# Servo humanoid boxing robot kit

**Who it is for**
- Robot clubs, schools and competitors who want a two-legged boxer they can build, tune and repair.
- We are a specialist maker. Dealers sell the kit and hold spares, and buyers work with small hand tools.

**Goals and targets**
- 200 kits a year.
- Sixteen driven axes, for walking, crouching, turning, punching and kicking.
- Supply: 7.4 V, from a rechargeable pack.
- Mass: 2.0 kg, ready to fight.
- Standing straight with arms hanging: at most 500 mm high, 260 mm wide and 150 mm deep.
- Punch reach: at least 190 mm from the shoulder.
- Waist turn: at least 80° each way.
- Crouch: at least 100 mm, soles flat.
- Side kick: at least 60°.
- Holds a 0.1 kg glove or flag on each fist at arm's length.
- At least 15 minutes of walking on a charge.

**Blows it must take undamaged**
- 60 N on the knuckles, along the forearm.
- 20 N sideways on the fist.
- 60 N on the chest.
- 64 N on one sole, when landing.
- A joint may give way under a blow, but nothing may break or bend.

**Use**
- Indoors, on wood or mats, with frequent falls.
- The operator calls up stored moves by Bluetooth.
- It stops driving when the link is lost. Power can be isolated by hand, without tools.
- A limb drive can be changed with hand tools at the ringside.

**Our shop and suppliers**
- As usual in this trade: machining, printing and assembly benches of our own, with outside firms for moulding, casting, sheet work, extrusion, circuit boards, rubber and finishing.

# The design

## Sixteen axes to share out

The arms need shoulder pitch, shoulder roll and elbow. With waist and head that makes eight axes, and leaves four for each leg. One bought servo serves every joint, so a dealer stocks one spare. It is a dual-shaft bus servo of 4.4 N m peak and 62 g. I assume 1.5 N m lasting. Sixteen weigh 992 g, half the mass target, so the frame must be thin.

| Choice | Taken | Alternative | Why it loses |
|---|---|---|---|
| Leg pitch | Two parallelograms, two servos | Hip, knee and ankle servos in series | Ten leg servos, eighteen axes in all |
| Frame | Folded 1.5 and 2 mm aluminium | Printed plastic brackets | At 1/35 of the stiffness, a 1.5 mm plate becomes 4.9 mm; each joint grows about 7 mm wider |
| Frame tooling | Laser and press brake | Moulds or stamping dies | Twenty sheet shapes would each need tools, for 200 kits |
| Shoulder and waist | Brimmed horn running in the torso sheet | Fork over both servo ends | The fork's inner arm would have to pass through the torso wall |

The parallelograms keep the sole parallel to the pelvis. In return, the robot cannot lean its torso or tip its foot in pitch.

## Legs that fold without locking

Each thigh or shin servo is itself the rear link, 63 mm between pivots. The links swing from −20° to 85°, so the crouch is 2 × 63 × (1 − cos 85°) = 115 mm.

The front pivots lie 30 mm ahead of the rear ones. On a level they would leave the links only 30 × cos 85° = 2.6 mm apart in full crouch, close to locking. I set them 20 mm nearer the hip or ankle. The spacing is then 22.5 mm at 85° and 21.4 mm at −20°.

The knee's rear pivots are 21 mm apart, because the 20 mm wide servos fold over each other.

Landing on the heel with the shin at 85° and the thigh at −20° loads a front link hardest, the thigh's: (64 × 48 + 64 × 63 × sin 85°) / 21.4 = 331 N. Its two cheeks share that through flanged 3 × 8 × 2.5 ball bearings. The pivot screws clamp the inner rings against stainless bosses, steel on steel.

The soles are 132 × 82 mm. They reach 61 mm outward from the ankle axis but only 21 mm inward, which leaves 22 mm between them. The body moves just 14 mm sideways to come over the flat of one sole.

## What each joint must hold

| Joint | Demand | Against 4.4 N m |
|---|---|---|
| Thigh, shin | Landing in full crouch: 64 × 0.063 × sin 85° = 4.0 N m | Holds |
| Ankle roll | Landing on the sole's outer edge: 64 × 0.061 = 3.9 N m | Holds |
| Hip roll | The same with the straight leg spread by 10°: 64 × (0.061 + 0.247 × sin 10°) = 6.6 N m | Gives way |
| Shoulder roll | Side blow: 20 × 0.217 = 4.3 N m | Just holds with the arm hanging; held out sideways, the arm's own 0.25 × 9.81 × 0.11 = 0.3 N m can make it give way |
| Shoulder pitch | Knuckle blow, elbow at 90°: 60 × 0.0865 = 5.2 N m | Gives way |
| Waist | Knuckle blow, upper arm out sideways, elbow at 90°: 60 × 0.162 = 9.7 N m | Gives way above 27 N |

The joints that hold have 0.5 N m or less to spare, so the servo's peak torque must be measured at 7.4 V before release. Giving way is allowed, but the gears must survive it. Standing on one fully crouched leg takes 2.32 × 9.81 × 0.063 = 1.4 N m, close to the lasting torque.

## Shoulders and waist without a second bearing

A knuckle blow from above, with the upper arm out sideways and the forearm upright, tilts the shoulder by 60 × (0.162 − 0.058) = 6.2 N m. The made horn has a 32 mm brim inside the wall and works against a 35 mm acetal ring outside it. The tilt becomes a pair of forces of 6.2 / (0.016 + 0.0175), about 185 N, in the sheet. The spline carries the drive torque.

The waist works the same way, with a 20 × 35 × 4 needle thrust bearing outside. Risers set the servos back from the sheet: 3 mm at the shoulder, which clears the brim, and 10 mm at the waist.

The other limb joints are forks over horn and idler. Half-open ears slide over bosses at shoulder roll, thigh, shin and ankle. Hip roll and elbow have closed ears, and a ring pushed in through each ear centres the limb.

## Materials and processes at 200 kits

| Pieces | Material | Process, and what it asks |
|---|---|---|
| Torso, pelvis, covers, leg blocks and links, knees, feet | 5052-H32, 1.5 mm | Laser and fold; inside radius of one thickness |
| Arm brackets, forearms, yokes, tapped plates | 5052-H32, 2 mm | The same; 2 mm gives an M2 thread five turns |
| Brimmed horns | 6061-T6 | Turned, tapped, splined |
| Corner blocks, risers | 6061-T6 | Sawn and drilled bar |
| Bushes, thrust and centring rings | Acetal | Turned; runs dry |
| Pivot bosses | Stainless 303 | Turned, tapped, pressed into reamed seats |
| Fist shells, ribs | ABS | Filament printed; shells lie on their backs, ribs on their sides |
| Mask | PA12 | Powder printed; no supports |

## Power, leads and stopping

The 1300 mAh pack sits behind the chest cover, between two tabs folded from the torso front, and a strap through that sheet holds it. At an estimated 4 A it walks for 1.3 / 4 h = 19 minutes. Sixteen stalled servos draw 16 × 3 = 48 A, for seconds only. A 50 A fuse sits beside the pack's plug, and each of four servo rails has its own 15 A fuse. The main fuse would let a 35C pack overheat, which gives only 35 × 1.3 = 45.5 A. So the pack is a 60C one, good for 60 × 1.3 = 78 A; its make is still to be chosen, within 78 × 34 × 18 mm and 95 g.

A cover resting on the pack would pass each punch to the lithium cells. Ours is a closed tray of about 46 g on four 25 mm posts. Behind it lie 2 mm of foam, 18 mm of pack and 2.4 mm of lapped strap, which leaves 25 − 2 − 18 − 2.4 = 2.6 mm. Even without its rim, 60 N would bend it only 60 × 90³ / (48 × 70 000 × 13.1) = 1.0 mm between the upper posts. The rim is open only for the leads, at the right. There the pack ends 18 mm further in, and a knuckle rib stands out just 7 mm. The balance plug is drawn out through the same opening for charging.

Servo sockets pass 3 A, so rail and ground are bridged round each servo that feeds another. Leg leads are tied to the torso floor and under the pelvis, with a free loop between them for the waist. At the knee they make one turn round a post.

The controller drops all four servo rails when the radio link is lost. The pack's plug faces out of the torso's open lower corner, where two fingers can reach it.

## Building and repairing it

1. Press bearings and bosses into the bare links, blocks and knees on the bench.
2. Fit the waist and shoulder pitch servos and the fuse board in the torso shell. Close it with front and roof, which already carry the head servo and the pack's open strap.
3. Hang the pelvis, build the legs and slide them in. Push in the centring rings, then screw.
4. Add yokes and arms, the head, the board and the pack. Close the strap round the pack, then screw on the chest cover.

To change a hip or elbow servo, the rings are hooked out again. Waist, head and shoulder pitch servos need the torso opened.

## Check against the brief

| Target | Verdict |
|---|---|
| Sixteen axes, 7.4 V | Met |
| 200 a year | Not shown yet: no piece needs a mould or die of its own, but the printer hours for 400 fist shells and 1200 ribs have to be worked out |
| 2.0 kg | Missed: estimated 2.32 kg, to be weighed. Before release 0.32 kg must come off, unless the buyer accepts the weight |
| 500 × 260 × 150 mm | Met: 437 × 232 × 132 mm; the chest cover's screws reach 60.4 mm forward, and the toes 66 mm |
| Reach 190 mm | Met: 217 mm from the roll axis |
| Waist 80° | Met: 95° |
| Crouch 100 mm | Met: 115 mm |
| Side kick 60° | Met: 70°, with that arm raised first |
| 0.1 kg on each fist | Met on estimate: a 0.25 kg arm plus load, all taken at the knuckles, asks 0.35 × 9.81 × 0.2285 = 0.8 N m, against the 1.5 N m assumed lasting |
| 15 minutes | To be tested: 19 minutes estimated |
| Knuckle and side blows | To be tested: waist and shoulder joints give way |
| Chest blow | To be tested: the cover stands on its own posts, 2.6 mm clear of the strapped pack, and by the sum above 60 N bends it 1.0 mm at most |
| Landing | To be tested: hip roll gives way when the legs are spread |
| Wood or mats, frequent falls | To be tested, along with the grip of the plain aluminium soles |
| Moves by Bluetooth, stop on lost link | To be tested |
| Isolation by hand | To be tested: the plug gives the fingers only 8 mm to hold |
| Limb drive change | To be tested at the ringside |

The model doesn't have the lighter build yet. The servos alone weigh 992 g, so a lighter servo or a leaner frame has to be worked out, and either must still stand up to the loads in the joint table.

Weak spots I accept:
- The shoulder's 0.3 mm of end play can let the fist move 0.3 × 228 / 33.5 = 2 mm.
- A steady push of 2.32 × 9.81 × 66 / 343 = 4 N on the chest topples the robot.
- It sags without power.

Not accepted yet is the servo's 3 A stall current, which looks low for its torque and speed. It must be measured before the pack, fuses and plugs are settled; until then the model stands on 3 A.

design.py (build123d, millimetres) builds the pieces and their assembly, and ends with product, the parts list, where each made piece names the folder of its shop programs. Its other words: bodies: what moves as one, the first standing still; joins: how the copies of a body hold; joints: a tree, each at 0 in the pose drawn; flexible: thin and springy; loops: pins that close a linkage; cables: drawn only; order: each copy with the way it comes from, and how far; show: about six seconds of the product at work; yearly: how many are made in a year; spec: the ratings, loads, sizes and flows of such a product; drives: what moves each axis; tools: tool points with their payload; balances: it walks, flies, swims or balances. Part 1 of 2:

FILE: design.py
"""Boxing humanoid with sixteen bus servos, a folded aluminium frame and parallelogram legs."""
from collections import defaultdict
from math import cos, radians, sin, sqrt

from build123d import *


# Sheet, and the holes in it. The inside radius of a bend is one thickness.
T = 1.5
THICK = 2.0
M2, M3 = 2.0, 3.0
M2_CLEAR, M3_CLEAR, M2_CLOSE, M3_CLOSE = 2.4, 3.4, 2.2, 3.2
FOLD_PLAY = 0.1  # a side, where a folded channel slides over a servo or into another channel; its screws close it

# Servo: the output's axis is z, the horn at +z, the long end at +x.
SERVO_NOSE, SERVO_TAIL, SERVO_W = 10, 30, 20
SERVO_PEAK, SERVO_RATED, SERVO_SPEED = 4.4, 1.5, 400  # N m, N m and degrees a second
SERVO_AMPS = 3  # at stall
FACE = 19  # from the middle to either mounting face
GEAR_SPLIT, REAR_SPLIT = 1, -16
CASE_HOLES = [(20, 7.5), (20, -7.5), (27.5, 0)]
NEAR_HOLES = [(10.5, 7.5), (10.5, -7.5)]
CASE_THREAD, CASE_BOSS_D = 5.5, 4
SPLINE_D, SPLINE_ROOT, SPLINE_TEETH = 5.9, 5.4, 25  # standard 25T servo spline
STUB_D, STUB_PLAY = 6, 0.05
COVER_SCREWS = [(x, y) for x in (-7.5, 27.5) for y in (7.5, -7.5)]
SOCKET_Z, PLUG_L, PLUG_W, PLUG_H, PLUG_GRIP = -13.5, 9.5, 4, 6, 0.04  # JST EH, three poles
PLUG_PITCH, CORE_D, PACK_WIRE_D = 2.5, 1.6, 3.3  # thin-walled cores of 18 AWG, silicone pack wires of 14 AWG
TIE_W, TIE_T, TIE_PITCH, TIE_HOLE = 2.5, 1, 7, 3
PELVIS_TIE, LEG_TIE, ARM_TIE = (24, 6), (36, 19), (36, 7)  # under the pelvis's top and on the torso's floor

# Horn and idler, measured from the servo's middle.
HORN_D, HORN_CIRCLE, BOSS_D, HUB_D = 20, 8, 10, 9
HUB_Z, DISC_Z, SEAT_Z, YOKE = 17.5, 19.5, 22, 22.5
SEAT_D, EDGE, RIM_EDGE = 7.4, 0.3, 0.5
FORK_PLAY = 0.4  # an idler floats so far on its stub: pushed home, the servo enters its fork with this clearance, and the ear's screws draw the idler out
RECESS, RING_PRESS, PRESS = 1.5, 0.07, 0.02  # the groove of a flat horn or idler; the interference of the centring ring in it, and of a boss in its reamed seat
BOSS_HOLE = 10.2
EAR_R = 10.5  # ears, and the clearance round a horn
EAR_LIP, EAR_FLARE = 3, 0.8  # a half-open ear runs this far past the axis, and its mouth is flared
PLATE_START = 7.5  # a plate on a servo's face begins this far from the axis
EIGHT, FIVE, FOUR = range(0, 360, 45), range(-90, 91, 45), range(0, 360, 90)

# Waist and shoulders have no idler. There a horn with a brim holds the torso's sheet between two thrust faces and runs in a bush,
# so that tilt and shear go into the sheet and the spline carries torque alone. The servo stands back from the sheet on a riser
BRIM_D, BRIM_T, BRIM_PLAY = 32, 1.5, 0.2
BUSH_D, BUSH_T, BUSH_HOLE, JOURNAL_D = 23, 1, 23.1, HORN_D - 0.05
THRUST_BORE, THRUST_D, THRUST_H = 20.1, 35, 4  # AXK 2035 with two AS washers, whose bore is 20 E13
YOKE_GAP, SHOULDER_RISER, WAIST_RISER, RISER_START = 2, 3, 10, 17
THRUST_RING_T = YOKE_GAP - 0.1  # runs free between wall and yoke
SHOULDER_FACE, WAIST_FACE = FACE + SHOULDER_RISER + T + YOKE_GAP, FACE + WAIST_RISER + T + THRUST_H
HORN_THREAD = 7

# Leg. Blocks have their origin on the roll axis; the ankle block is a hip block turned over.
HIP_X, LEG_OFFSET, LINK = 32, 10, 63
FRONT_Y, FRONT_Z, REAR_Y, REAR_Z = -12, 30, 18, 50
BLOCK_TOP, BLOCK_ARCH, BLOCK_FOOT, BLOCK_TAB = 12, 30, 37, 33.5
PLATE_FOOT, PLATE_TAB, PLATE_FLANGE = 35, 32, 11
FLANGE_SCREWS = [(14.5, -15.5), (14.5, -32)]
KNEE_REAR = 10.5
KNEE_FRONT = KNEE_REAR + REAR_Z - FRONT_Z
KNEE_WEB, KNEE_POST_R, POST_WRAP = 33, 6, 5.5
LINK_R, WEB_FROM, WEB_TO, WEB_WAIST = 6.5, 17, 41, 2.5
REAR_LINK_R = 7
BEARING_D, BEARING_W, FLANGE_D, FLANGE_W, RING_D = 8, 2.5, 9.2, 0.6, 4.3  # MF83 flanged ball bearing
BEARING_SEAT = BEARING_D - 0.01
RING_GAP, WASHER, SPACER_D = 0.5, 0.8, 10
LINK_IN = YOKE + RING_GAP + BEARING_W - FLANGE_W
SPACER_W = YOKE + FLANGE_W - BEARING_W - FACE - RING_GAP
NOSE_D, SPIGOT_SEAT, SPIGOT_L = 6.4, 5, 1.4  # the threaded boss that carries each pivot screw
PAD_L, PAD_W, PAD_T = 38, 12, 2

# Foot, from the ankle's axis.
ANKLE_H = 26
SOLE_IN, SOLE_OUT, SOLE_L, SOLE_LIP = 21, 61, 132, 5.5
FOOT_IN, FOOT_OUT = 7.5, 29
FOOT_SCREWS = [(x, y) for x in (-2, 22) for y in (-15, 15)]
SINK_D, SINK_HEAD_D, SINK_H = 4.4, 3.8, 1.2  # ISO 7046 M2

# Pelvis and torso, from the middle between the hips.
PELVIS_TOP, PELVIS_W, ARCH = 38, 61, 6
FLOOR = PELVIS_TOP + THRUST_H
ROOF, WALL_X, WALL_FOOT, FLOOR_X = 99.5, 58, 63, 42
CHEST_Y, BACK_Y = -31.5, 35
SHOULDER_Z, NECK_Y = 80, 4
TOP_GAP = 0.4
NECK_LEAD, GROMMET_HOLE, GROMMET_BORE, GROMMET_D, GROMMET_LIP = (18, 24), 14, 11, 18, 2  # behind the head servo's sweep; a bus plug passes the bore
WINDOW_IN, WINDOW_OUT, WINDOW_FOOT, WINDOW_TOP = 29.5, 49.5, 62, 88
WINDOW_CLIP = 7  # keeps a web between window and slanted edge, behind the leads
CUBE, CUBE_L, CUBE_PITCH = 5, 13, 8  # corner blocks
CUBE_INSET = T + CUBE / 2
CUBES_FRONT_TOP, CUBES_REAR_TOP, CUBES_FLOOR, CUBES_WALL = (-35.5, 0, 35.5), (-48, 48), (-35.5, 35.5), (70, 91.5)
MOUNT_W, MOUNT_END, MOUNT_HOLE, MOUNT_PITCH = 13, -9, -12.5, 7  # inner servo mounts
WAIST_Z, PITCH_X = PELVIS_TOP + WAIST_FACE, WALL_X + YOKE_GAP - SHOULDER_FACE
POST_AF, LONG_POST, SHORT_POST = 5.5, 18, 5
CHEST_POSTS = [(-45, 91), (45, 91), (-24.5, 51), (24.5, 51)]
COVER_FOOT = 46  # of the back cover
COVER_POST, TRAY_W, TRAY_FOOT, TRAY_TOP, TRAY_GAP = 25, 97, 48, 94.5, 2  # the chest cover: its posts, the ends of its flat, and the gap that its rim leaves over the front plate's screws
MOUTH_FOOT, MOUTH_TOP, MOUTH_DEPTH = 56, 84, 17  # for the pack's leads, in the right side of the rim
PACK_L, PACK_H, PACK_T, PACK_X, PACK_VOLTS = 78, 34, 18, 7, 7.4
PACK_Z = CHEST_POSTS[2][1] + (POST_AF + PACK_H) / 2
PACK_PAD_L, PACK_PAD_H, PACK_PAD_T, PACK_BED = 54, 24, 3, 2  # squeezed to the bed's height
STRAP_W, STRAP_T, STRAP_LAP = 20, 1.2, 24
STOP_W, STOP_H, STOP_GAP, STOP_SLOT, LEFT_STOP_Z = 12, 9, 0.5, 12.5, 78  # tabs that pen the pack in at both ends
BOARD_Z, BOARD_W, BOARD_BELOW, BOARD_ABOVE, BOARD_T, BOARD_R = 73, 52, 26.5, 29, 1.6, 2
BOARD_HOLES = [(x, y) for x in (-22.5, 22.5) for y in (-17, 17)]
LIMB_PORT, NECK_PORT, INLET = (26.3, 6.6), (12.3, 17.6), (14.5, -18)  # mouths of the limb ports, ports of waist and head, and the supply plug under the board
PORT_DEPTH, PEG_BACK, PEG_D = 6.5, 4.7, 3  # a limb port's contacts and its peg, behind its mouth
XT_W, XT_T, XT_CLIP, XT_PITCH, XT_MALE, XT_FEMALE, XT_NOSE, XT_WALL, XT_PIN = 15.6, 8.2, 2.5, 7.2, 16, 8, 7, 0.8, 3.6  # XT60
# The fuse board stands on edge on the floor, inside the torso's open right corner. Its sizes run along y and z of the hips
FUSE_FRONT, FUSE_REAR, FUSE_FOOT, FUSE_TOP, FUSE_CUBES = -24.5, 25, FLOOR + T + 0.1, 68, (-18, -3)
FUSE_X, XT_Z, PACK_SOCKET_Y, OUTLET_L = -INLET[0] - XT_T / 2, BOARD_Z + INLET[1], -8, 10
OUTLET_Y = BACK_Y + SHORT_POST - XT_MALE
OUTLET_PINS, OUTLET_PIN = OUTLET_Y - OUTLET_L + 2, 2.7
BACK_W, BACK_TOP = 54, 104

# Arm.
YOKE_X = WALL_X + YOKE_GAP
YOKE_H, ROLL_X, ROLL_DROP = 35, 87, 11.5
UPPER_ARM, ARM_SCREW, ARM_SLOT = 75, 7.5, (26, 9)
WRIST, POST_Z, WRIST_W, WRIST_HOLE = 62, 28, 47, 22
CHEEK_Y = 27
FIST_X, FIST_Z, FIST_WALL, FIST_TIP, KNUCKLE = 22, 135, 3, -27, 6
FIST_W, FIST_TIP_W, FIST_GAP, FIST_BLEND = 76, 66, 0.4, 24
BEVEL_W, BEVEL_H = 5, 1.5
TOOTH_FIRST, TOOTH_PITCH, TOOTH_DEPTH, TEETH = 72, 10, 5, 4
RAIL_W, RAIL_H = 7, 6.5
CHEEK_SCREWS = [(15.5, -79), (15.5, -107), (-6, -128.5)]
RIB_PITCH, RIB_W, RIB_H, RIB_SEAT = 23.5, 11, 7, 4
PILOT, PILOT_DEPTH = 1.7, 6.5
RIB_SCREWS = [((FIST_X, -92.5), 90), ((FIST_X - KNUCKLE / 2, KNUCKLE / 2 - FIST_Z), 135), ((-19, -FIST_Z), 180)]

# Head, from the neck's axis at the hips' height.
HEAD_SERVO_Z = ROOF + YOKE
CROWN_Z = HEAD_SERVO_Z + FACE
NOSE_Y, FACE_W, FACE_ANGLE, WING_ANGLE, MASK_T, MASK_R = -43, 22, 17, 59, 2.5, 3
CHIN, BROW, WING_L, WING_TOP = 107, 150.5, 80, 163.5
MASK_SCREW_Z, MASK_SCREWS, MASK_SPARES = 147.5, (4, 12, 34.5, 42.5), (18.5, 26.5)
CROWN_TABS, CROWN_BACK = [(1, 15.5), (31, 46)], 16

HIP_ROLL, THIGH, SHIN = 9, 15, 37
ARM_POSE = {1: (-15, 15, 50), -1: (-18, 16, 61)}
LEG_DROP = 2 * (REAR_Z + KNEE_REAR) + LINK * (cos(radians(THIGH)) + cos(radians(SHIN)))
HIP_Z = ANKLE_H + LEG_DROP * cos(radians(HIP_ROLL))

X, Y, Z = Vector(1, 0, 0), Vector(0, 1, 0), Vector(0, 0, 1)
CUT = Mode.SUBTRACT
ON_END = (Align.CENTER, Align.CENTER, Align.MIN)


def contour(*corners):
    """A closed outline through corners (x, y), or (x, y, radius) where it is rounded."""
    points = [c[:2] for c in corners]
    if sum(a[0] * b[1] - b[0] * a[1] for a, b in zip(points, points[1:] + points[:1])) < 0:
        points.reverse()
    with BuildSketch() as outline:
        Polygon(*points, align=None)
        for x, y, radius in (c for c in corners if len(c) == 3):
            fillet(outline.vertices().sort_by_distance((x, y, 0))[0], radius)
    return outline.sketch


def both_sides(*half):
    """The corners of an outline that is symmetric about x = 0, from those of one half."""
    return [*half, *((-c[0], *c[1:]) for c in reversed(half) if c[0])]


def holes(places, d):
    with Locations(*places):
        Circle(d / 2, mode=CUT)


def on_circle(angles, centre=(0, 0), turn=0):
    return [(centre[0] + HORN_CIRCLE * cos(radians(a + turn)), centre[1] + HORN_CIRCLE * sin(radians(a + turn))) for a in angles]


def horn_holes(angles, centre=(0, 0), turn=0):
    holes([centre], BOSS_HOLE)
    holes(on_circle(angles, centre, turn), M2_CLEAR)


def open_ear(centre, turn):
    """Five holes, and a mouth that slides over the horn's boss from the side away from turn."""
    horn_holes(FIVE, centre, turn)
    with Locations(Location(centre, turn)):
        half = [(0, BOSS_HOLE / 2), (EAR_FLARE - EAR_LIP, BOSS_HOLE / 2), (-EAR_LIP - EAR_FLARE, BOSS_HOLE / 2 + 2 * EAR_FLARE)]
        Polygon(*half, *((x, -y) for x, y in reversed(half)), align=None, mode=CUT)


def lead_in(part, d, axis=Axis.X, sides=(0, -1)):
    """Chamfers the outer mouths of the reamed holes of this size."""
    mouths = part.edges().filter_by(GeomType.CIRCLE).filter_by(lambda e: e.is_closed and abs(2 * e.radius - d) < 1e-6).group_by(axis)
    chamfer([e for k in sides for e in mouths[k]], EDGE)


def tie_holes(*spots):
    """Two holes for each cable tie, on both sides of the robot."""
    holes([(s * x, y + k * TIE_PITCH / 2) for x, y in spots for s in (1, -1) for k in (1, -1)], TIE_HOLE)


def facing(y):
    """The plane at y on which x and z are drawn; it extrudes toward -y."""
    return Plane.XZ.offset(-y)


def cheeks(inside, t=T):
    return facing(-inside), facing(inside + t)


def flanks(inside, t=T, middle=0):
    return Plane.YZ.offset(middle + inside), Plane.YZ.offset(middle - inside - t)


def bend(start, end, first, second, t=T):
    """A square bend about the line from start to end, between the flats that face first and second."""
    start, end = Vector(start), Vector(end)
    across = Face(Wire.make_polygon([start + first * t, start + first * 2 * t, end + first * 2 * t, end + first * t]))
    add(Solid.revolve(across, 90, Axis(start, first.cross(second))))


def turned(*profile):
    """The solid of revolution about z through corners (radius, z)."""
    with BuildPart() as part:
        revolve(Plane.XZ * contour(*profile), Axis.Z)
    return part.part


def spline(play=0.0):
    steps = 2 * SPLINE_TEETH
    radii = [(SPLINE_D - play) / 2, (SPLINE_ROOT - play) / 2]
    return [(radii[k % 2] * cos(radians(360 * k / steps)), radii[k % 2] * sin(radians(360 * k / steps))) for k in range(steps)]


# ---------------------------------------------------------------- legs
def make_leg_block():
    """Hip block of the left leg, ankle block of the right."""
    inner, outer = LEG_OFFSET - YOKE + T, LEG_OFFSET + YOKE - T
    fold, back, lip = T - FACE, REAR_Y + EAR_R, -REAR_Z - EAR_LIP
    with BuildPart() as block:
        with BuildSketch(facing(-FACE)):
            add(contour((inner, -BLOCK_TOP), (PLATE_START, -BLOCK_TOP, 2), (PLATE_START, SERVO_W / 2), (BLOCK_TAB, SERVO_W / 2, 1.5),
                        (BLOCK_TAB, T - BLOCK_TOP), (outer - 1, T - BLOCK_TOP), (outer - 1, -BLOCK_TOP), (outer, -BLOCK_TOP),  # bend relief
                        (outer, -BLOCK_FOOT), (outer - 4, -BLOCK_FOOT), (outer - 4, -BLOCK_ARCH, 2),
                        (inner + 4, -BLOCK_ARCH, 2), (inner + 4, -BLOCK_FOOT), (inner, -BLOCK_FOOT)))
            Circle(EAR_R, mode=CUT)
            holes(CASE_HOLES + NEAR_HOLES[1:], M2_CLEAR)
        extrude(amount=T)
        with BuildSketch(*flanks(YOKE, middle=LEG_OFFSET)):
            add(contour((fold, -BLOCK_TOP), (back, -BLOCK_TOP, 1), (back, lip, 1), (REAR_Y - EAR_R, lip, 1), (REAR_Y - EAR_R, -BLOCK_FOOT, 9), (fold, -BLOCK_FOOT)))
            open_ear((REAR_Y, -REAR_Z), 90)
            holes([(FRONT_Y, -FRONT_Z)], SPIGOT_SEAT)
            holes(FLANGE_SCREWS, M2_CLEAR)
        extrude(amount=T)
        for x, out in ((inner, -X), (outer, X)):
            bend((x, fold, -BLOCK_TOP), (x, fold, -BLOCK_FOOT), -Y, out)
        lead_in(block, SPIGOT_SEAT)
    return block.part


def make_block_plate():
    """Closes a leg block behind its servo; thick enough for an M2 thread."""
    half = YOKE - FOLD_PLAY
    inner, outer = LEG_OFFSET - half + 2 * THICK, LEG_OFFSET + half - 2 * THICK
    fold = FACE - THICK
    with BuildPart() as plate:
        with BuildSketch(facing(FACE + THICK)):
            add(contour((inner, -BLOCK_TOP), (PLATE_START, -BLOCK_TOP, 2), (PLATE_START, SERVO_W / 2), (PLATE_TAB, SERVO_W / 2, 1.5),
                        (PLATE_TAB, THICK - BLOCK_TOP), (outer - 1, THICK - BLOCK_TOP), (outer - 1, -BLOCK_TOP), (outer, -BLOCK_TOP),  # bend relief
                        (outer, -PLATE_FOOT), (outer - 3, -PLATE_FOOT), (outer - 3, -BLOCK_ARCH, 2),
                        (inner + 3, -BLOCK_ARCH, 2), (inner + 3, -PLATE_FOOT), (inner, -PLATE_FOOT)))
            Circle(EAR_R, mode=CUT)
            holes(CASE_HOLES, M2_CLEAR)
            with Locations((LEG_OFFSET, -20.5)):
                RectangleRounded(31, 11, 2, mode=CUT)
        extrude(amount=THICK)
        with BuildSketch(*flanks(half - THICK, THICK, middle=LEG_OFFSET)):
            add(contour((fold, -BLOCK_TOP), (PLATE_FLANGE, -BLOCK_TOP, 1), (PLATE_FLANGE, -PLATE_FOOT, 1), (fold, -PLATE_FOOT)))
            holes(FLANGE_SCREWS, M2)
        extrude(amount=THICK)
        for x, out in ((inner, -X), (outer, X)):
            bend((x, fold, -BLOCK_TOP), (x, fold, -PLATE_FOOT), Y, out, THICK)
    return plate.part


def make_leg_block_mirrored():
    with BuildPart() as block:
        add(make_leg_block())
        mirror(about=Plane.YZ, mode=Mode.REPLACE)
    return block.part


def make_block_plate_mirrored():
    with BuildPart() as plate:
        add(make_block_plate())
        mirror(about=Plane.YZ, mode=Mode.REPLACE)
    return plate.part


def make_front_link():
    half, straight = LINK_IN - T, 18
    with BuildPart() as link:
        with BuildSketch(*flanks(LINK_IN)):
            SlotCenterPoint((0, -LINK / 2), (0, 0), 2 * LINK_R)
            holes([(0, 0), (0, -LINK)], BEARING_SEAT)
        extrude(amount=T)
        with BuildSketch(facing(-LINK_R - T)):
            with BuildLine():
                for z, waist, s in ((-WEB_FROM, -WEB_WAIST, 1), (-WEB_TO, WEB_WAIST, -1)):
                    Line((-s * half, z), (-s * straight, z))
                    ThreePointArc((-s * straight, z), (0, z + waist), (s * straight, z))
                    Polyline((s * straight, z), (s * half, z), (s * half, -WEB_FROM - WEB_TO - z))
            make_face()
        extrude(amount=T, dir=(0, -1, 0))
        for s in (1, -1):
            bend((s * half, -LINK_R, -WEB_FROM), (s * half, -LINK_R, -WEB_TO), -Y, X * s)
        lead_in(link, BEARING_SEAT)
    return link.part


def make_rear_link():
    with BuildPart() as link:
        with BuildSketch():
            half = SERVO_W / 2
            add(contour((PLATE_START, -half), (45, -half, 20), (LINK, -REAR_LINK_R), (LINK, REAR_LINK_R), (45, half, 20), (PLATE_START, half)))
            with Locations((LINK, 0)):
                Circle(REAR_LINK_R)
            Circle(EAR_R, mode=CUT)
            holes(CASE_HOLES, M2_CLEAR)
            holes([(LINK, 0)], SPIGOT_SEAT)
        extrude(amount=T)
        lead_in(link, SPIGOT_SEAT, Axis.Z, sides=[-1])
    return link.part


def make_knee():
    half, fold, top = YOKE - T, FRONT_Y - KNEE_POST_R, KNEE_FRONT + KNEE_POST_R
    upper = [(fold, top, KNEE_POST_R), (FRONT_Y + 3, top, 4), (FRONT_Y + 8, KNEE_FRONT + 1, 4), (13, 22, 6), (REAR_Y + 7, 18.5, 6)]
    window = [(FRONT_Y + 7, 25, 1.5), (REAR_Y - 7.5, 16, 2)]
    with BuildPart() as knee:
        with BuildSketch(*flanks(YOKE)):
            add(contour(*upper, *((y, -z, r) for y, z, r in reversed(upper))))
            add(contour(*window, *((y, -z, r) for y, z, r in reversed(window))), mode=CUT)
            holes([(FRONT_Y, KNEE_FRONT), (FRONT_Y, -KNEE_FRONT)], SPIGOT_SEAT)
            holes([(REAR_Y, KNEE_REAR), (REAR_Y, -KNEE_REAR)], BEARING_SEAT)
            holes([(REAR_Y, 0)], M3_CLEAR)
        extrude(amount=T)
        with BuildSketch(facing(fold - T)):
            Rectangle(2 * half, KNEE_WEB)
        extrude(amount=T)
        for s in (1, -1):
            bend((s * half, fold, KNEE_WEB / 2), (s * half, fold, -KNEE_WEB / 2), -Y, X * s)
        lead_in(knee, BEARING_SEAT)
        lead_in(knee, SPIGOT_SEAT)
    return knee.part


def make_foot_bracket():
    base, half = T - ANKLE_H, YOKE - T
    fold = base + 2 * T
    with BuildPart() as bracket:
        with BuildSketch(Plane.XY.offset(base)):
            add(contour((-FOOT_IN, -half), (FOOT_OUT, -half), (FOOT_OUT, half), (-FOOT_IN, half)))
            holes(FOOT_SCREWS, M2_CLEAR)
        extrude(amount=T)
        with BuildSketch(*cheeks(YOKE)):
            add(contour((-FOOT_IN, fold), (FOOT_OUT, fold), (FOOT_OUT, fold + 2, 2), (EAR_R, EAR_LIP, 1), (-EAR_R, EAR_LIP, 1), (-EAR_R, -4, 10), (-FOOT_IN, fold + 2)))
            open_ear((0, 0), -90)
            holes([(15.5, -15)], 6)
        extrude(amount=T)
        for s in (1, -1):
            bend((-FOOT_IN, s * half, fold), (FOOT_OUT, s * half, fold), -Z, Y * s)
    return bracket.part


def make_sole():
    inner, outer, end = 2 * T - SOLE_IN, SOLE_OUT - 2 * T, SOLE_L / 2
    with BuildPart() as sole:
        with BuildSketch():
            add(contour((inner, -end), (outer, -end), (outer, end), (inner, end)))
            holes([(42, 0)], 2.5)
        extrude(amount=T)
        with BuildSketch(*flanks((SOLE_IN + SOLE_OUT) / 2 - T, middle=(SOLE_OUT - SOLE_IN) / 2)):
            add(contour((-end, 2 * T), (end, 2 * T), (end, SOLE_LIP, 1.5), (-end, SOLE_LIP, 1.5)))
        extrude(amount=T)
        for x, out in ((inner, -X), (outer, X)):
            bend((x, -end, 2 * T), (x, end, 2 * T), -Z, out)
        with Locations(*[Location((x, y, 0), (180, 0, 0)) for x, y in FOOT_SCREWS]):
            CounterSinkHole(M2_CLEAR / 2, SINK_D / 2, counter_sink_angle=90)
    return sole.part


def boss_profile(spacer):
    """The outside of a pivot's boss as (radius, z), from the spigot's end to the nose; the plate's outer face is z = 0."""
    spigot, nose, top = (SPIGOT_SEAT + PRESS) / 2, NOSE_D / 2, spacer + RING_GAP - FOLD_PLAY
    collar = [(SPACER_D / 2, 0), (SPACER_D / 2, spacer - EDGE), (SPACER_D / 2 - EDGE, spacer), (nose, spacer)] if spacer else [(nose, 0)]
    return [(spigot - EDGE, -SPIGOT_L), (spigot, EDGE - SPIGOT_L), (spigot, 0), *collar, (nose, top - EDGE / 2), (nose - EDGE / 2, top)]


def make_pivot_boss(spacer=0):
    """Pressed into the inner plate and tapped M3: it centres the pivot screw, which clamps the bearing's inner ring to its nose, steel on steel."""
    outside = boss_profile(spacer)
    return turned((M3 / 2, -SPIGOT_L), *outside, (M3 / 2, outside[-1][1]))


def make_pivot_spacer():
    """The boss of a rear link, whose collar fills the wider gap to the knee."""
    return make_pivot_boss(SPACER_W)


def make_servo_pad():
    with BuildPart() as pad:
        with BuildSketch():
            RectangleRounded(PAD_L, PAD_W, 1)
        extrude(amount=PAD_T)
    return pad.part


# ---------------------------------------------------------------- pelvis and torso
def make_pelvis():
    half, fold, edge = YOKE - T, PELVIS_TOP - 2 * T, PELVIS_W / 2
    flank = (HIP_X + EAR_R * cos(radians(20)), EAR_R * sin(radians(20)))
    with BuildPart() as pelvis:
        with BuildSketch(Plane.XY.offset(PELVIS_TOP - T)):
            Rectangle(PELVIS_W, 2 * half)
            horn_holes(EIGHT)
            tie_holes(PELVIS_TIE)
        extrude(amount=T)
        with BuildSketch(*cheeks(YOKE)):
            with BuildLine():
                Polyline((-HIP_X + EAR_R, 0), *both_sides((-flank[0], flank[1]), (-edge, fold - 1), (-edge, fold)), (HIP_X - EAR_R, 0))
                ThreePointArc((HIP_X - EAR_R, 0), (0, ARCH), (-HIP_X + EAR_R, 0))
            make_face()
            with Locations((HIP_X, 0), (-HIP_X, 0)):
                Circle(EAR_R)
            for s in (1, -1):
                horn_holes(EIGHT, (s * HIP_X, 0))
        extrude(amount=T, dir=(0, -1, 0))
        for s in (1, -1):
            bend((-edge, s * half, fold), (edge, s * half, fold), Z, Y * s)
    return pelvis.part


def bush_profile():
    """The outside as (radius, z); the sheet's inner face is z = 0."""
    return [(BRIM_D / 2, -BUSH_T), (BRIM_D / 2, 0), (BUSH_D / 2, 0), (BUSH_D / 2, T - 0.1 - EDGE), (BUSH_D / 2 - EDGE, T - 0.1)]


def make_horn_bush():
    """Its sleeve carries the horn's journal, and its flange the brim."""
    bore, outside = THRUST_BORE / 2, bush_profile()
    return turned((bore, -BUSH_T), *outside, (bore, outside[-1][1]))


def make_thrust_ring():
    """Between side wall and shoulder yoke."""
    return ring(THRUST_BORE, THRUST_D, THRUST_RING_T)


def make_riser(high):
    """Between a servo's face and the torso's sheet, beside the brim."""
    with BuildPart() as riser:
        with BuildSketch():
            with Locations((RISER_START, 0)):
                Rectangle(SERVO_TAIL - RISER_START, SERVO_W, align=(Align.MIN, Align.CENTER))
            holes(CASE_HOLES, M2_CLOSE)
        extrude(amount=high)
    return riser.part


def make_shoulder_riser():
    return make_riser(SHOULDER_RISER)


def make_waist_riser():
    return make_riser(WAIST_RISER)


def pairs(middles):
    return [m + s * CUBE_PITCH / 2 for m in middles for s in (1, -1)]


def mount_holes():
    """Where the three inner mounts are screwed to the back, as (x, z)."""
    return ([(s * MOUNT_PITCH / 2, WAIST_Z - MOUNT_HOLE) for s in (1, -1)]
            + [(s * (PITCH_X + MOUNT_HOLE), SHOULDER_Z + k * MOUNT_PITCH / 2) for s in (1, -1) for k in (1, -1)])


def make_torso_shell():
    """Back, side walls and floor."""
    side, foot, fold, front = WALL_X - 2 * T, FLOOR + 2 * T, BACK_Y - 2 * T, CHEST_Y + T
    with BuildPart() as shell:
        with BuildSketch(facing(BACK_Y)):
            add(contour(*both_sides((FLOOR_X, foot), (FLOOR_X, foot + 1), (side, WALL_FOOT - 1), (side, ROOF))))
            window = [(WINDOW_IN, WINDOW_FOOT, 2), (WINDOW_OUT - WINDOW_CLIP, WINDOW_FOOT, 5), (WINDOW_OUT, WINDOW_FOOT + WINDOW_CLIP, 5), (WINDOW_OUT, WINDOW_TOP, 2), (WINDOW_IN, WINDOW_TOP, 2)]
            for s in (1, -1):
                add(contour(*((s * x, z, r) for x, z, r in window)), mode=CUT)
            holes([(x, ROOF - CUBE_INSET) for x in pairs(CUBES_REAR_TOP)] + mount_holes(), M2_CLEAR)
            holes([(x, BOARD_Z + z) for x, z in BOARD_HOLES], M3_CLEAR)
            with Locations((-INLET[0], XT_Z)):
                RectangleRounded(XT_T + 0.8, XT_W + 0.8, 0.8, mode=CUT)  # for the board's supply plug
        extrude(amount=T)
        with BuildSketch(*flanks(WALL_X - T)):
            add(contour((fold, WALL_FOOT), (fold, ROOF), (front, ROOF), (front, WALL_FOOT)))
            holes([(0, SHOULDER_Z)], BUSH_HOLE)
            holes([(y, SHOULDER_Z + z) for y, z in CASE_HOLES] + [(CHEST_Y + CUBE_INSET, z) for z in pairs(CUBES_WALL)], M2_CLEAR)
        extrude(amount=T)
        with BuildSketch(Plane.XY.offset(FLOOR)):
            add(contour(*both_sides((FLOOR_X, front), (FLOOR_X, fold))))
            holes([(0, 0)], BUSH_HOLE)
            holes([(x, y) for y, x in CASE_HOLES] + [(x, CHEST_Y + CUBE_INSET) for x in CUBES_FLOOR], M2_CLEAR)
            holes([(FUSE_X - BOARD_T - CUBE / 2, y) for y in FUSE_CUBES], M2_CLEAR)
            tie_holes(LEG_TIE, ARM_TIE)
        extrude(amount=T)
        bend((-FLOOR_X, fold, foot), (FLOOR_X, fold, foot), Y, -Z)
        for s in (1, -1):
            bend((s * side, fold, WALL_FOOT), (s * side, fold, ROOF), Y, X * s)
    return shell.part


def make_torso_front():
    with BuildPart() as front:
        with BuildSketch(facing(CHEST_Y + T)):
            add(contour(*both_sides((FLOOR_X + 1, FLOOR, 1), (WALL_X, WALL_FOOT, 2), (WALL_X, ROOF, 1))))
            holes([(x, ROOF - CUBE_INSET) for x in pairs(CUBES_FRONT_TOP)] + [(x, FLOOR + CUBE_INSET) for x in pairs(CUBES_FLOOR)], M2_CLEAR)
            holes([(s * (WALL_X - CUBE_INSET), z) for s in (1, -1) for z in CUBES_WALL], M2_CLEAR)
            holes(CHEST_POSTS, M3_CLEAR)
            with Locations(*[(PACK_X, PACK_Z + s * (PACK_H + STRAP_T) / 2) for s in (1, -1)]):
                RectangleRounded(STRAP_W + 1, STRAP_T + 1, 1, mode=CUT)  # for the pack's strap
        extrude(amount=T)
        # The pack's stops are cut from the sheet behind it and folded forward
        for x, z, inward in ((PACK_X + PACK_L / 2, LEFT_STOP_Z, -X), (PACK_X - PACK_L / 2, PACK_Z, X)):
            root = Plane(Vector(x, CHEST_Y, z) - inward * (STOP_GAP + 2 * T), inward, Y)
            with BuildSketch(root):
                add(contour((-T, STOP_W / 2, 0.5), (0, STOP_W / 2), (0, -STOP_W / 2), (-T, -STOP_W / 2, 0.5), (-T, -STOP_W / 2 - T, 0.5),
                            (STOP_SLOT, -STOP_W / 2 - T, 1), (STOP_SLOT, STOP_W / 2 + T, 1), (-T, STOP_W / 2 + T, 0.5)))
            extrude(amount=T, mode=CUT)
            fold = root.origin - Y * T
            with BuildSketch(Plane(fold + inward * T, root.y_dir, inward)):
                add(contour(*both_sides((STOP_W / 2, 0), (STOP_W / 2, T - STOP_H, 2))))
            extrude(amount=T)
            bend(fold - root.y_dir * STOP_W / 2, fold + root.y_dir * STOP_W / 2, Y, inward)
    return front.part


def make_torso_top():
    with BuildPart() as top:
        with BuildSketch(Plane.XY.offset(ROOF - T)):
            add(contour(*both_sides((WALL_X - T - TOP_GAP, CHEST_Y + T), (WALL_X - T - TOP_GAP, BACK_Y - T, 2))))
            horn_holes(EIGHT, (0, NECK_Y))
            holes([NECK_LEAD], GROMMET_HOLE)
            holes([(x, CHEST_Y + CUBE_INSET) for x in CUBES_FRONT_TOP] + [(x, BACK_Y - CUBE_INSET) for x in CUBES_REAR_TOP], M2_CLEAR)
        extrude(amount=T)
    return top.part


def make_corner_block():
    """Two M2 threads along z, one along y."""
    with BuildPart() as block:
        Box(CUBE_L, CUBE, CUBE)
        with Locations(*[(x, 0, 0) for x in pairs([0])], Rot(90, 0, 0)):
            Cylinder(M2 / 2, CUBE, mode=CUT)
    return block.part


def make_servo_mount():
    """Steadies the rear face of a servo in the torso."""
    fold_x, fold_z, half = BACK_Y - T - 2 * THICK, THICK - FACE, MOUNT_W / 2
    with BuildPart() as mount:
        with BuildSketch(Plane.XY.offset(-FACE - THICK)):
            add(contour((16, -EAR_R, 2), (24, -EAR_R, 2), (fold_x - 1, -half), (fold_x, -half), (fold_x, half), (fold_x - 1, half), (24, EAR_R, 2), (16, EAR_R, 2)))
            holes(CASE_HOLES, M2_CLEAR)
        extrude(amount=THICK)
        with BuildSketch(Plane.YZ.offset(fold_x + THICK)):
            add(contour(*both_sides((half, fold_z), (half, MOUNT_END, 1.5))))
            holes([(s * MOUNT_PITCH / 2, MOUNT_HOLE) for s in (1, -1)], M2)
        extrude(amount=THICK)
        bend((fold_x, -half, fold_z), (fold_x, half, fold_z), -Z, X, THICK)
    return mount.part


def make_chest_cover():
    """A tray over the pack, closed in front and round its edge but for the mouth of the leads."""
    side, end, mouth = TRAY_W / 2, TRAY_GAP - COVER_POST, MOUTH_DEPTH - COVER_POST
    with BuildPart() as cover:
        with BuildSketch():
            add(contour(*both_sides((side, TRAY_FOOT), (side, TRAY_TOP))))
            holes(CHEST_POSTS, M3_CLEAR)
        extrude(amount=T)
        with BuildSketch(*flanks(side + T)):
            add(contour((TRAY_FOOT, -T), (TRAY_TOP, -T), (TRAY_TOP, end, 1), (TRAY_FOOT, end, 1)))
        extrude(amount=T)
        with BuildSketch(facing(TRAY_TOP + 2 * T), facing(TRAY_FOOT - T)):
            add(contour(*both_sides((side, -T), (side, end, 1))))
        extrude(amount=T)
        with BuildSketch(Plane.YZ.offset(-side - 2 * T)):
            add(contour((MOUTH_FOOT, end), (MOUTH_FOOT, mouth, 3), (MOUTH_TOP, mouth, 3), (MOUTH_TOP, end)))
        extrude(amount=T, mode=CUT)
        for s in (1, -1):
            bend((s * side, TRAY_FOOT, -T), (s * side, TRAY_TOP, -T), Z, X * s)
        for z, out in ((TRAY_TOP, Y), (TRAY_FOOT, -Y)):
            bend((-side, z, -T), (side, z, -T), Z, out)
    return cover.part


def make_back_cover():
    with BuildPart() as cover:
        with BuildSketch():
            foot, top = COVER_FOOT - BOARD_Z, BACK_TOP - BOARD_Z
            add(contour(*both_sides((BACK_W / 2, foot, 2), (BACK_W / 2, top - 3, 2), (BACK_W / 2 - 8, top, 2))))
            holes(BOARD_HOLES, M3_CLEAR)
        extrude(amount=T)
    return cover.part


def make_control_board():
    with BuildPart() as board:
        with BuildSketch():
            add(contour(*both_sides((BOARD_W / 2, -BOARD_BELOW, BOARD_R), (BOARD_W / 2, BOARD_ABOVE, BOARD_R))))
            holes(BOARD_HOLES, M3_CLOSE)
            holes([(INLET[0], INLET[1] + s * XT_PITCH / 2) for s in (1, -1)], XT_PIN)
            holes([(s * (LIMB_PORT[0] - PEG_BACK), row * LIMB_PORT[1]) for s in (1, -1) for row in (1, -1)], PEG_D)
        extrude(amount=BOARD_T)
    return board.part


def fuse_holes():
    return [(y, FLOOR + CUBE_INSET) for y in pairs(FUSE_CUBES)]


def make_fuse_board():
    """Takes the pack's plug, fuses it on the spot, and plugs straight into the control board."""
    with BuildPart() as board:
        with BuildSketch():
            add(contour((FUSE_FRONT, FUSE_FOOT, 1), (FUSE_REAR, FUSE_FOOT, 1), (FUSE_REAR, FUSE_TOP, 1), (FUSE_FRONT, FUSE_TOP, 1)))
            holes(fuse_holes(), M2_CLOSE)
            holes([(PACK_SOCKET_Y + s * XT_PITCH / 2, XT_Z) for s in (1, -1)], XT_PIN)
            holes([(OUTLET_PINS, XT_Z + s * XT_PITCH / 2) for s in (1, -1)], OUTLET_PIN)
        extrude(amount=BOARD_T)
    return board.part


def make_battery_pad():
    """Presses the pack against its strap."""
    with BuildPart() as pad:
        with BuildSketch():
            RectangleRounded(PACK_PAD_L, PACK_PAD_H, 2)
        extrude(amount=PACK_PAD_T)
    return pad.part


# ---------------------------------------------------------------- arms
def make_shoulder_yoke():
    half, fold, high = YOKE - THICK, YOKE_X + 2 * THICK, YOKE_H / 2
    lip = ROLL_X + EAR_LIP
    with BuildPart() as yoke:
        with BuildSketch(Plane.YZ.offset(YOKE_X)):
            Rectangle(2 * half, YOKE_H)
            horn_holes(EIGHT)
        extrude(amount=THICK)
        with BuildSketch(*cheeks(YOKE, THICK)):
            add(contour((fold, high), (fold + 2, high, 3), (lip, EAR_R - ROLL_DROP - 0.5, 1), (lip, -ROLL_DROP - EAR_R - 0.5, 1), (fold + 1, -high), (fold, -high)))
            open_ear((ROLL_X, -ROLL_DROP), 180)
            holes([(72.5, 4.5)], 5.5)
        extrude(amount=THICK)
        for s in (1, -1):
            bend((fold, s * half, -high), (fold, s * half, high), -X, Y * s, THICK)
    return yoke.part


def make_arm_bracket():
    """Two of them, back to back and a quarter turn apart, are the upper arm."""
    base, inside = UPPER_ARM / 2, FACE + FOLD_PLAY
    fold, half = base - 2 * THICK, inside - THICK
    with BuildPart() as bracket:
        with BuildSketch(Plane.XY.offset(inside), Plane.XY.offset(-inside - THICK)):
            add(contour((PLATE_START, -EAR_R, 1), (fold, -EAR_R), (fold, EAR_R), (PLATE_START, EAR_R, 1)))
            Circle(EAR_R, mode=CUT)
            holes(CASE_HOLES, M2_CLEAR)
        extrude(amount=THICK)
        with BuildSketch(Plane.YZ.offset(base - THICK)):
            Rectangle(2 * EAR_R, 2 * half)
            SlotOverall(*ARM_SLOT, rotation=90, mode=CUT)
            with GridLocations(2 * ARM_SCREW, 2 * ARM_SCREW, 2, 2):
                Circle(M2_CLEAR / 2, mode=CUT)
        extrude(amount=THICK)
        for s in (1, -1):
            bend((fold, -EAR_R, s * half), (fold, EAR_R, s * half), X, Z * s, THICK)
    return bracket.part


def make_forearm():
    """Ears up to the elbow, cheeks down into the fist."""
    ear_x, ear_z, ear_y = YOKE - THICK, 2 * THICK - WRIST, WRIST_W / 2
    cheek_y, cheek_z = CHEEK_Y - THICK, -WRIST - THICK
    back, bottom = FIST_X - FIST_WALL - FIST_GAP, FIST_WALL + FIST_GAP - FIST_Z
    with BuildPart() as forearm:
        with BuildSketch(Plane.XY.offset(-WRIST)):
            add(contour(*both_sides((back, -cheek_y), (back, -ear_y), (ear_x, -ear_y), (ear_x, ear_y), (back, ear_y), (back, cheek_y))))
            holes([(0, 0)], WRIST_HOLE)
        extrude(amount=THICK)
        with BuildSketch(*flanks(YOKE, THICK)):
            add(contour(*both_sides((ear_y, ear_z), (ear_y, -50, 1), (19, -50, 1), (10, -21, 1), (14.5, -15, 1), (10, 2))))
            Circle(EAR_R)
            horn_holes(EIGHT)
            holes([(0, -POST_Z)], M3_CLEAR)
        extrude(amount=THICK)
        with BuildSketch(*cheeks(CHEEK_Y, THICK)):
            add(contour((-back, cheek_z), (back, cheek_z), (back, bottom, 10), (FIST_TIP + 1, bottom, 0.5), (-21, -125.5, 2), (4, -120, 9), (4, -72, 17), (-back, -70, 1)))
            holes(CHEEK_SCREWS + [(9, -123)], M2_CLEAR)
        extrude(amount=THICK)
        for s in (1, -1):
            bend((s * ear_x, -ear_y, ear_z), (s * ear_x, ear_y, ear_z), -Z, X * s, THICK)
            bend((-back, s * cheek_y, cheek_z), (back, s * cheek_y, cheek_z), Z, Y * s, THICK)
    return forearm.part


def rib_screw(k, y=0):
    """The place of a rib's screw on the shell's skin; z points out."""
    (x, z), angle = RIB_SCREWS[k]
    return Location((x, y, z), (0, angle, 0))


def skin(depth, top=-WRIST - 1, tip=FIST_TIP):
    """The line of the fist's back and knuckles, this deep under the skin."""
    x, z, corner = FIST_X - depth, depth - FIST_Z, KNUCKLE - depth * (2 - sqrt(2))
    return [(x, top), (x, z + corner), (x - corner, z), (tip, z)]


def make_fist_shell():
    half, root = FIST_W / 2, FIST_W / 2 - TOOTH_DEPTH
    with BuildPart() as shell:
        with BuildSketch(Plane.XZ):
            add(contour(*skin(0, tip=FIST_TIP + BEVEL_W), (FIST_TIP, BEVEL_H - FIST_Z), *reversed(skin(FIST_WALL))))
        extrude(amount=half, both=True)
        with BuildSketch(Plane.YZ):
            edge = [(root - 3, -WRIST), (root, TOOTH_PITCH / 2 - TOOTH_FIRST)]
            for k in range(TEETH):
                z = -TOOTH_FIRST - k * TOOTH_PITCH
                edge += [(half, z + 0.5), (half, z - 0.5), (root, z - TOOTH_PITCH / 2)]
            add(contour(*both_sides(*edge, (half, -TOOTH_FIRST - TEETH * TOOTH_PITCH), (half, -FIST_Z))))
        extrude(amount=-2 * FIST_TIP, both=True, mode=Mode.INTERSECT)
        with BuildSketch(Plane.XY.offset(-FIST_Z)):
            for s in (1, -1):
                add(contour((FIST_TIP, s * FIST_TIP_W / 2), (FIST_X - KNUCKLE, s * half), (FIST_TIP, s * half)))
        extrude(amount=FIST_WALL, mode=CUT)
        with BuildSketch(Plane.XZ):
            x, z = FIST_X - FIST_WALL, FIST_WALL - FIST_Z
            add(contour(*skin(FIST_WALL, z + FIST_BLEND, x - FIST_BLEND), (x - FIST_BLEND, z + FIST_BLEND)))
            holes([(x - FIST_BLEND, z + FIST_BLEND)], 2 * FIST_BLEND)
        extrude(amount=CHEEK_Y, both=True)
        # Rails inside the cheeks and low bosses under the middle rib take the screws
        with BuildSketch(*cheeks(CHEEK_Y - RAIL_W, RAIL_W)):
            add(contour(*skin(FIST_WALL, -70, -22), *reversed(skin(FIST_WALL + RAIL_H, -70, -22))))
        extrude(amount=RAIL_W)
        with Locations(*[rib_screw(k) * Pos(0, 0, 0.5 - PILOT_DEPTH) for k in (0, 2)]):
            Cone(2.5, 6, PILOT_DEPTH - FIST_WALL, align=ON_END)
        with Locations(*[rib_screw(k, n * RIB_PITCH) for k in range(3) for n in (-1, 0, 1)]):
            Cylinder(PILOT / 2, 2 * PILOT_DEPTH, mode=CUT)
        with Locations(*[Location((x, s * CHEEK_Y, z), (90, 0, 0)) for x, z in CHEEK_SCREWS for s in (1, -1)]):
            Cylinder(PILOT / 2, 2 * RAIL_W, mode=CUT)
    return shell.part


def make_knuckle_rib():
    back, bottom, top, tip = FIST_X + RIB_H, -FIST_Z - RIB_H, -WRIST - 1, FIST_TIP + 1
    with BuildPart() as rib:
        with BuildSketch(Plane.XZ):
            add(contour(*skin(0, top, tip), (tip, bottom + 4, 2), (tip + 4, bottom, 3), (back, bottom, 14), (back, top - 3, 3), (back - 4, top, 2)))
        extrude(amount=RIB_W / 2, both=True)
        outer = [e for e in rib.edges() if abs(e.center().Y) > RIB_W / 2 - 0.1 and min(e.center().X - FIST_X, 0) * min(-e.center().Z - FIST_Z, 0) == 0
                 and not (abs(e.center().X - FIST_X) < 0.1 or abs(e.center().Z + FIST_Z) < 0.1)]
        fillet(outer, 1.5)
        with Locations(*[rib_screw(k) for k in range(3)]):
            Cylinder(M2_CLEAR / 2, 2 * RIB_SEAT, mode=CUT)
            with Locations((0, 0, RIB_SEAT)):
                Cylinder(2.4, RIB_H, align=ON_END, mode=CUT)
    return rib.part


# ---------------------------------------------------------------- head
def face_plane():
    return Plane((0, NOSE_Y, 0), (cos(radians(FACE_ANGLE)), sin(radians(FACE_ANGLE)), 0), (sin(radians(FACE_ANGLE)), -cos(radians(FACE_ANGLE)), 0))


def wing_plane():
    return Plane(face_plane().from_local_coords((FACE_W, 0)), (cos(radians(WING_ANGLE)), sin(radians(WING_ANGLE)), 0), (sin(radians(WING_ANGLE)), -cos(radians(WING_ANGLE)), 0))

def make_mask():
    with BuildPart() as mask:
        with BuildSketch(face_plane()):
            add(contour((0, CHIN + 1.5), (19, CHIN + 1), (20, CHIN), (FACE_W, CHIN), (FACE_W, BROW), (0, BROW)))
            add(contour((0, 134), (8, 140.5), (19, 138.5), (19, 119), (11.5, 125.5), (0, 131.5)), mode=CUT)
            for x, high in ((3, 9.5), (9, 6)):
                with Locations((x, 111.5)):
                    Rectangle(2, high, align=(Align.CENTER, Align.MIN), mode=CUT)
        extrude(amount=-MASK_T)
        with BuildSketch(wing_plane()):
            add(contour((0, CHIN), (46.5, 114.5), (46.5, 121), (WING_L, 157), (WING_L, WING_TOP), (6, BROW), (0, BROW)))
            add(contour((9.5, 137), (48, 139.5), (15.5, 118.5), (17, 116.5), (60, 143.7, 0.4), (9.5, 140)), mode=CUT)
            holes([(55.5 + 9 * k, 150 + 3.75 * k) for k in range(3)], 4)
            holes([(s, MASK_SCREW_Z) for s in MASK_SCREWS], M2_CLEAR)
            holes([(s, MASK_SCREW_Z) for s in MASK_SPARES], 2)
        extrude(amount=-MASK_T)
        split(bisect_by=Plane.YZ)
        mirror(about=Plane.YZ)
        with BuildSketch():
            corner, tip = (wing_plane().from_local_coords((along, 0)) for along in (0, WING_L + MASK_T))
            add(contour(*both_sides((0, NOSE_Y, MASK_R), (corner.X, corner.Y, MASK_R), (tip.X, tip.Y))))
        extrude(amount=WING_TOP + 1, mode=Mode.INTERSECT)
    return mask.part


def make_crown():
    """Lies on the head servo and carries the mask on four tabs."""
    wing, fold = wing_plane(), CROWN_Z + 2 * THICK
    on_fold = lambda s, z=0: wing.from_local_coords((s, z, -MASK_T - 2 * THICK))
    front, rear = on_fold(CROWN_TABS[0][0]), on_fold(CROWN_TABS[1][1])
    with BuildPart() as crown:
        with BuildSketch(Plane.XY.offset(CROWN_Z)):
            with BuildLine():
                Polyline((rear.X, rear.Y), (front.X, front.Y), (0, NOSE_Y + 4), (0, CROWN_BACK))
                TangentArc((0, CROWN_BACK), (rear.X, rear.Y), tangent=(1, 0))
            make_face()
        extrude(amount=THICK, dir=(0, 0, 1))
        with BuildSketch(wing.offset(-MASK_T)):
            for start, end in CROWN_TABS:
                add(contour((start, fold), (end, fold), (end, BROW - 0.5, 1.5), (start, BROW - 0.5, 1.5)))
            holes([(s, MASK_SCREW_Z) for s in MASK_SCREWS], M2)
        extrude(amount=-THICK)
        for start, end in CROWN_TABS:
            bend(on_fold(start, fold), on_fold(end, fold), -Z, wing.z_dir, THICK)
        mirror(about=Plane.YZ)
        with BuildSketch(Plane.XY.offset(CROWN_Z)):
            with Locations(*[(x, -y) for y, x in CASE_HOLES]):
                Circle(M2_CLEAR / 2)
            Circle(STUB_D / 2 + 0.25)
        extrude(amount=THICK, mode=CUT)
    return crown.part


# ---------------------------------------------------------------- horns and idlers
def horn_end(radius, face):
    """From the rim to the end of the boss, as (radius, z)."""
    pilot, top = BOSS_D / 2, face + T
    return [(radius, face - RIM_EDGE), (radius - RIM_EDGE, face), (pilot, face), (pilot, top - EDGE), (pilot - EDGE, top)]


def disc_profile(start, boss):
    """The outside of a servo's horn or idler, from the hub's end to the outer face; a flat one has a groove in place of the boss."""
    hub, rim, end = HUB_D / 2, HORN_D / 2, horn_end(HORN_D / 2, YOKE)
    groove = [(BOSS_D / 2, YOKE - RECESS), (SEAT_D / 2 - 0.1, YOKE - RECESS), (SEAT_D / 2 - 0.1, SEAT_Z)]
    return [(hub, start), (hub, DISC_Z), (rim - EDGE, DISC_Z), (rim, DISC_Z + EDGE), *(end if boss else end[:3] + groove)]


def brim_profile(riser, face):
    """The outside of a brimmed horn; the brim lies behind the flange of the bush."""
    hub, brim, journal, top = HUB_D / 2, BRIM_D / 2, JOURNAL_D / 2, FACE + riser - BUSH_T - BRIM_PLAY
    back = top - BRIM_T
    stem = [(hub, DISC_Z), (journal - EDGE, DISC_Z), (journal, DISC_Z + EDGE), (journal, back)] if back > DISC_Z else [(hub, back)]
    return [(hub, HUB_Z), *stem, (brim - EDGE, back), (brim, back + EDGE), (brim, top - EDGE), (brim - EDGE, top), (journal, top), *horn_end(journal, face)]


def splined(outside, face, depth):
    """A horn with this outside: the spline, the seat of its screw, and eight M2 threads this deep."""
    seat = [(SEAT_D / 2, outside[-1][1]), (SEAT_D / 2, SEAT_Z)] if outside[-1][1] > SEAT_Z else []
    with BuildPart() as horn:
        add(turned((0, HUB_Z), *outside, *seat, (0, SEAT_Z)))
        with BuildSketch(Plane.XY.offset(HUB_Z)):
            Polygon(*spline(), align=None)
        extrude(amount=SEAT_Z - HUB_Z, mode=CUT)
        with Locations(*[(x, y, face) for x, y in on_circle(EIGHT)]):
            Hole(M2 / 2, depth)
    return horn.part


def make_shoulder_horn():
    return splined(brim_profile(SHOULDER_RISER, SHOULDER_FACE), SHOULDER_FACE, HORN_THREAD)


def make_waist_horn():
    return splined(brim_profile(WAIST_RISER, WAIST_FACE), WAIST_FACE, HORN_THREAD)


def centring_profile():
    outside, high = (BOSS_D + RING_PRESS) / 2, RECESS + T
    return [(outside - EDGE, 0), (outside, EDGE), (outside, high - EDGE), (outside - EDGE, high)]


def make_centring_ring():
    """The boss of a flat horn or idler. It is pushed in by hand through the closed ear once the servo is in its fork, centres the limb for its screws, and is hooked out to change the servo."""
    outside = centring_profile()
    return turned((SEAT_D / 2, 0), *outside, (SEAT_D / 2, outside[-1][1]))


# ---------------------------------------------------------------- bought parts
def make_horn(boss=True):
    return splined(disc_profile(HUB_Z, boss), YOKE, YOKE - DISC_Z)


def make_idler(boss=True):
    start = FACE + FORK_PLAY
    outside = disc_profile(start, boss)
    with BuildPart() as idler:
        add(turned((STUB_D / 2, start), *outside, (STUB_D / 2, outside[-1][1])))
        with Locations(*[(x, y, YOKE) for x, y in on_circle(EIGHT)]):
            Hole(M2 / 2, YOKE - DISC_Z)
    return idler.part


def case_section(low, high):
    with BuildPart() as section:
        with BuildSketch(Plane.XY.offset(low)):
            with Locations(((SERVO_TAIL - SERVO_NOSE) / 2, 0)):
                Rectangle(SERVO_NOSE + SERVO_TAIL, SERVO_W)
        extrude(amount=high - low)
        chamfer(section.edges().filter_by(Axis.Z), 0.6)
    return section.part


def output_profile(play):
    return [(0, 10 - play), (8 + play, 10 - play), (8 + play, 14 + play), (4 + play, 14 + play), (4 + play, HUB_Z)]


def make_servo_gear_cover():
    with BuildPart() as cover:
        add(case_section(GEAR_SPLIT, FACE))
        chamfer(cover.edges().group_by(Axis.Z)[-1], EDGE)
        add(turned(*output_profile(0.04), (0, HUB_Z)), mode=CUT)
        with Locations((0, 0, FACE)):
            Cylinder(HUB_D / 2 + 0.5, 2 * (FACE - HUB_Z + 0.3), mode=CUT)
        with Locations(*[(x, y, FACE) for x, y in CASE_HOLES + NEAR_HOLES]):
            Cylinder(M2 / 2, 2 * CASE_THREAD, mode=CUT)
    return cover.part


def plug_outline(tight=0.0):
    """Keyed by two clipped corners."""
    long, wide = (PLUG_L + tight) / 2, (PLUG_W + tight) / 2
    return contour(*both_sides((long, -wide), (long, wide - 1), (long - 1, wide)))


def socket_plane(side):
    return Plane((0, side * SERVO_W / 2, SOCKET_Z), (-side, 0, 0), (0, side, 0))


def make_servo_case():
    with BuildPart() as case:
        add(case_section(REAR_SPLIT, GEAR_SPLIT))
        for side in (1, -1):
            extrude(socket_plane(side) * plug_outline(), -PLUG_H, mode=CUT)
        with Locations(*[(x, y, -FACE) for x, y in CASE_HOLES]):
            Cylinder(CASE_BOSS_D / 2, CASE_THREAD + 1, align=ON_END, mode=CUT)
    return case.part


def make_servo_rear_cover():
    with BuildPart() as cover:
        add(case_section(-FACE, REAR_SPLIT))
        chamfer(cover.edges().group_by(Axis.Z)[0], EDGE)
        stub, end = (STUB_D - STUB_PLAY) / 2, 0.2 - YOKE
        add(turned((0, -FACE), (stub, -FACE), (stub, end + EDGE), (stub - EDGE, end), (1, end), (1, end + 2), (0, end + 2)))
        with Locations(*[(x, y, -FACE) for x, y in CASE_HOLES]):
            Cylinder(CASE_BOSS_D / 2, CASE_THREAD + 1, align=ON_END)
            Cylinder(M2 / 2, 2 * CASE_THREAD, mode=CUT)
        # The sunk heads of the four screws that close the case
        with BuildSketch(Plane.XY.offset(-FACE)):
            with Locations(*COVER_SCREWS):
                Circle(1.7)
                Circle(1.4, mode=CUT)
                Rectangle(1.6, 0.4)
                Rectangle(0.4, 1.6)
        extrude(amount=0.8, mode=CUT)
    return cover.part


def make_servo_output():
    with BuildPart() as output:
        add(turned(*output_profile(0), (0, HUB_Z)))
        with BuildSketch(Plane.XY.offset(HUB_Z)):
            Polygon(*spline(0.04), align=None)
        extrude(amount=SEAT_Z - 0.2 - HUB_Z)
        with Locations((0, 0, SEAT_Z)):
            Cylinder(M3 / 2, 14, mode=CUT)
    return output.part


def make_bus_plug():
    with BuildPart() as plug:
        extrude(plug_outline(PLUG_GRIP), -PLUG_H)
    return plug.part


def screw(d, length, head, recess, point=0.0):
    """A screw with that head (corners from the shank up) and a cross recess or, below 0, a hexagon socket."""
    top = head[-1][1]
    tip = [(0.2, -length), (d / 2, point - length)] if point else [(0.38 * d, -length), (d / 2, 0.12 * d - length)]
    with BuildPart() as part:
        add(turned((0, -length), *tip, *head, (0, top)))
        with BuildSketch(Plane.XY.offset(top)):
            if recess > 0:
                Rectangle(recess, recess / 4)
                Rectangle(recess / 4, recess)
            else:
                RegularPolygon(-recess / 2, 6, major_radius=False)
        extrude(amount=-0.4 * d, mode=CUT)
    return part.part


def pan_screw(d, length):
    rim, high = {M2: (2, 1.6), M3: (2.8, 2.4)}[d]
    return screw(d, length, [(d / 2, 0), (rim, 0), (rim, 0.45 * high), (0.6 * rim, high)], d)


def button_screw(length):
    return screw(M3, length, [(1.5, 0), (2.85, 0), (2.85, 0.25), (2.4, 1), (1.3, 1.65)], -2)


def tapping_screw(length):
    return screw(2.2, length, [(1.1, 0), (2.1, 0), (2.1, 1), (1.4, 1.8)], 2.2, point=1.8)


def make_horn_screw():
    return screw(M3, 5, [(1.5, 0), (3.5, 0), (3.5, 0.5), (2.7, 0.5), (2.7, 1.3), (1.7, 2.2)], 3)


def make_sole_screw():
    return screw(M2, 5, [(1, -SINK_H), (SINK_HEAD_D / 2, (SINK_HEAD_D - SINK_D) / 2), (SINK_HEAD_D / 2, 0)], 1.9)


def make_case_screw():
    """Its low head passes under the ears."""
    return screw(M2, 6, [(1, 0), (2, 0), (2, 0.5), (1.3, 0.9)], M2)


def hexagon(af, high, thread):
    with BuildPart() as part:
        with BuildSketch():
            RegularPolygon(af / 2, 6, major_radius=False)
            Circle(thread / 2, mode=CUT)
        extrude(amount=high)
    return part.part


def make_locknut():
    with BuildPart() as nut:
        add(hexagon(5.5, 2.4, M3))
        add(turned((1.5, 2.4), (2.6, 2.4), (2.6, 3.4), (2.2, 4), (1.5, 4)))
    return nut.part


def ring(bore, outside, high, low=0):
    return turned((bore / 2, low), (outside / 2, low), (outside / 2, high), (bore / 2, high))


def make_bearing_outer():
    bore, race, rim, lip = RING_D / 2 + 0.03, 3.5, BEARING_D / 2, FLANGE_D / 2
    return turned((bore, -0.2), (race, -0.2), (race, 0), (lip, 0), (lip, -FLANGE_W), (rim, -FLANGE_W), (rim, 0.15 - BEARING_W), (rim - 0.15, -BEARING_W),
                  (race, -BEARING_W), (race, 0.2 - BEARING_W), (bore, 0.2 - BEARING_W))


def make_battery():
    with BuildPart() as pack:
        Box(PACK_L, PACK_H, PACK_T)
        fillet(pack.edges(), 2)
    return pack.part
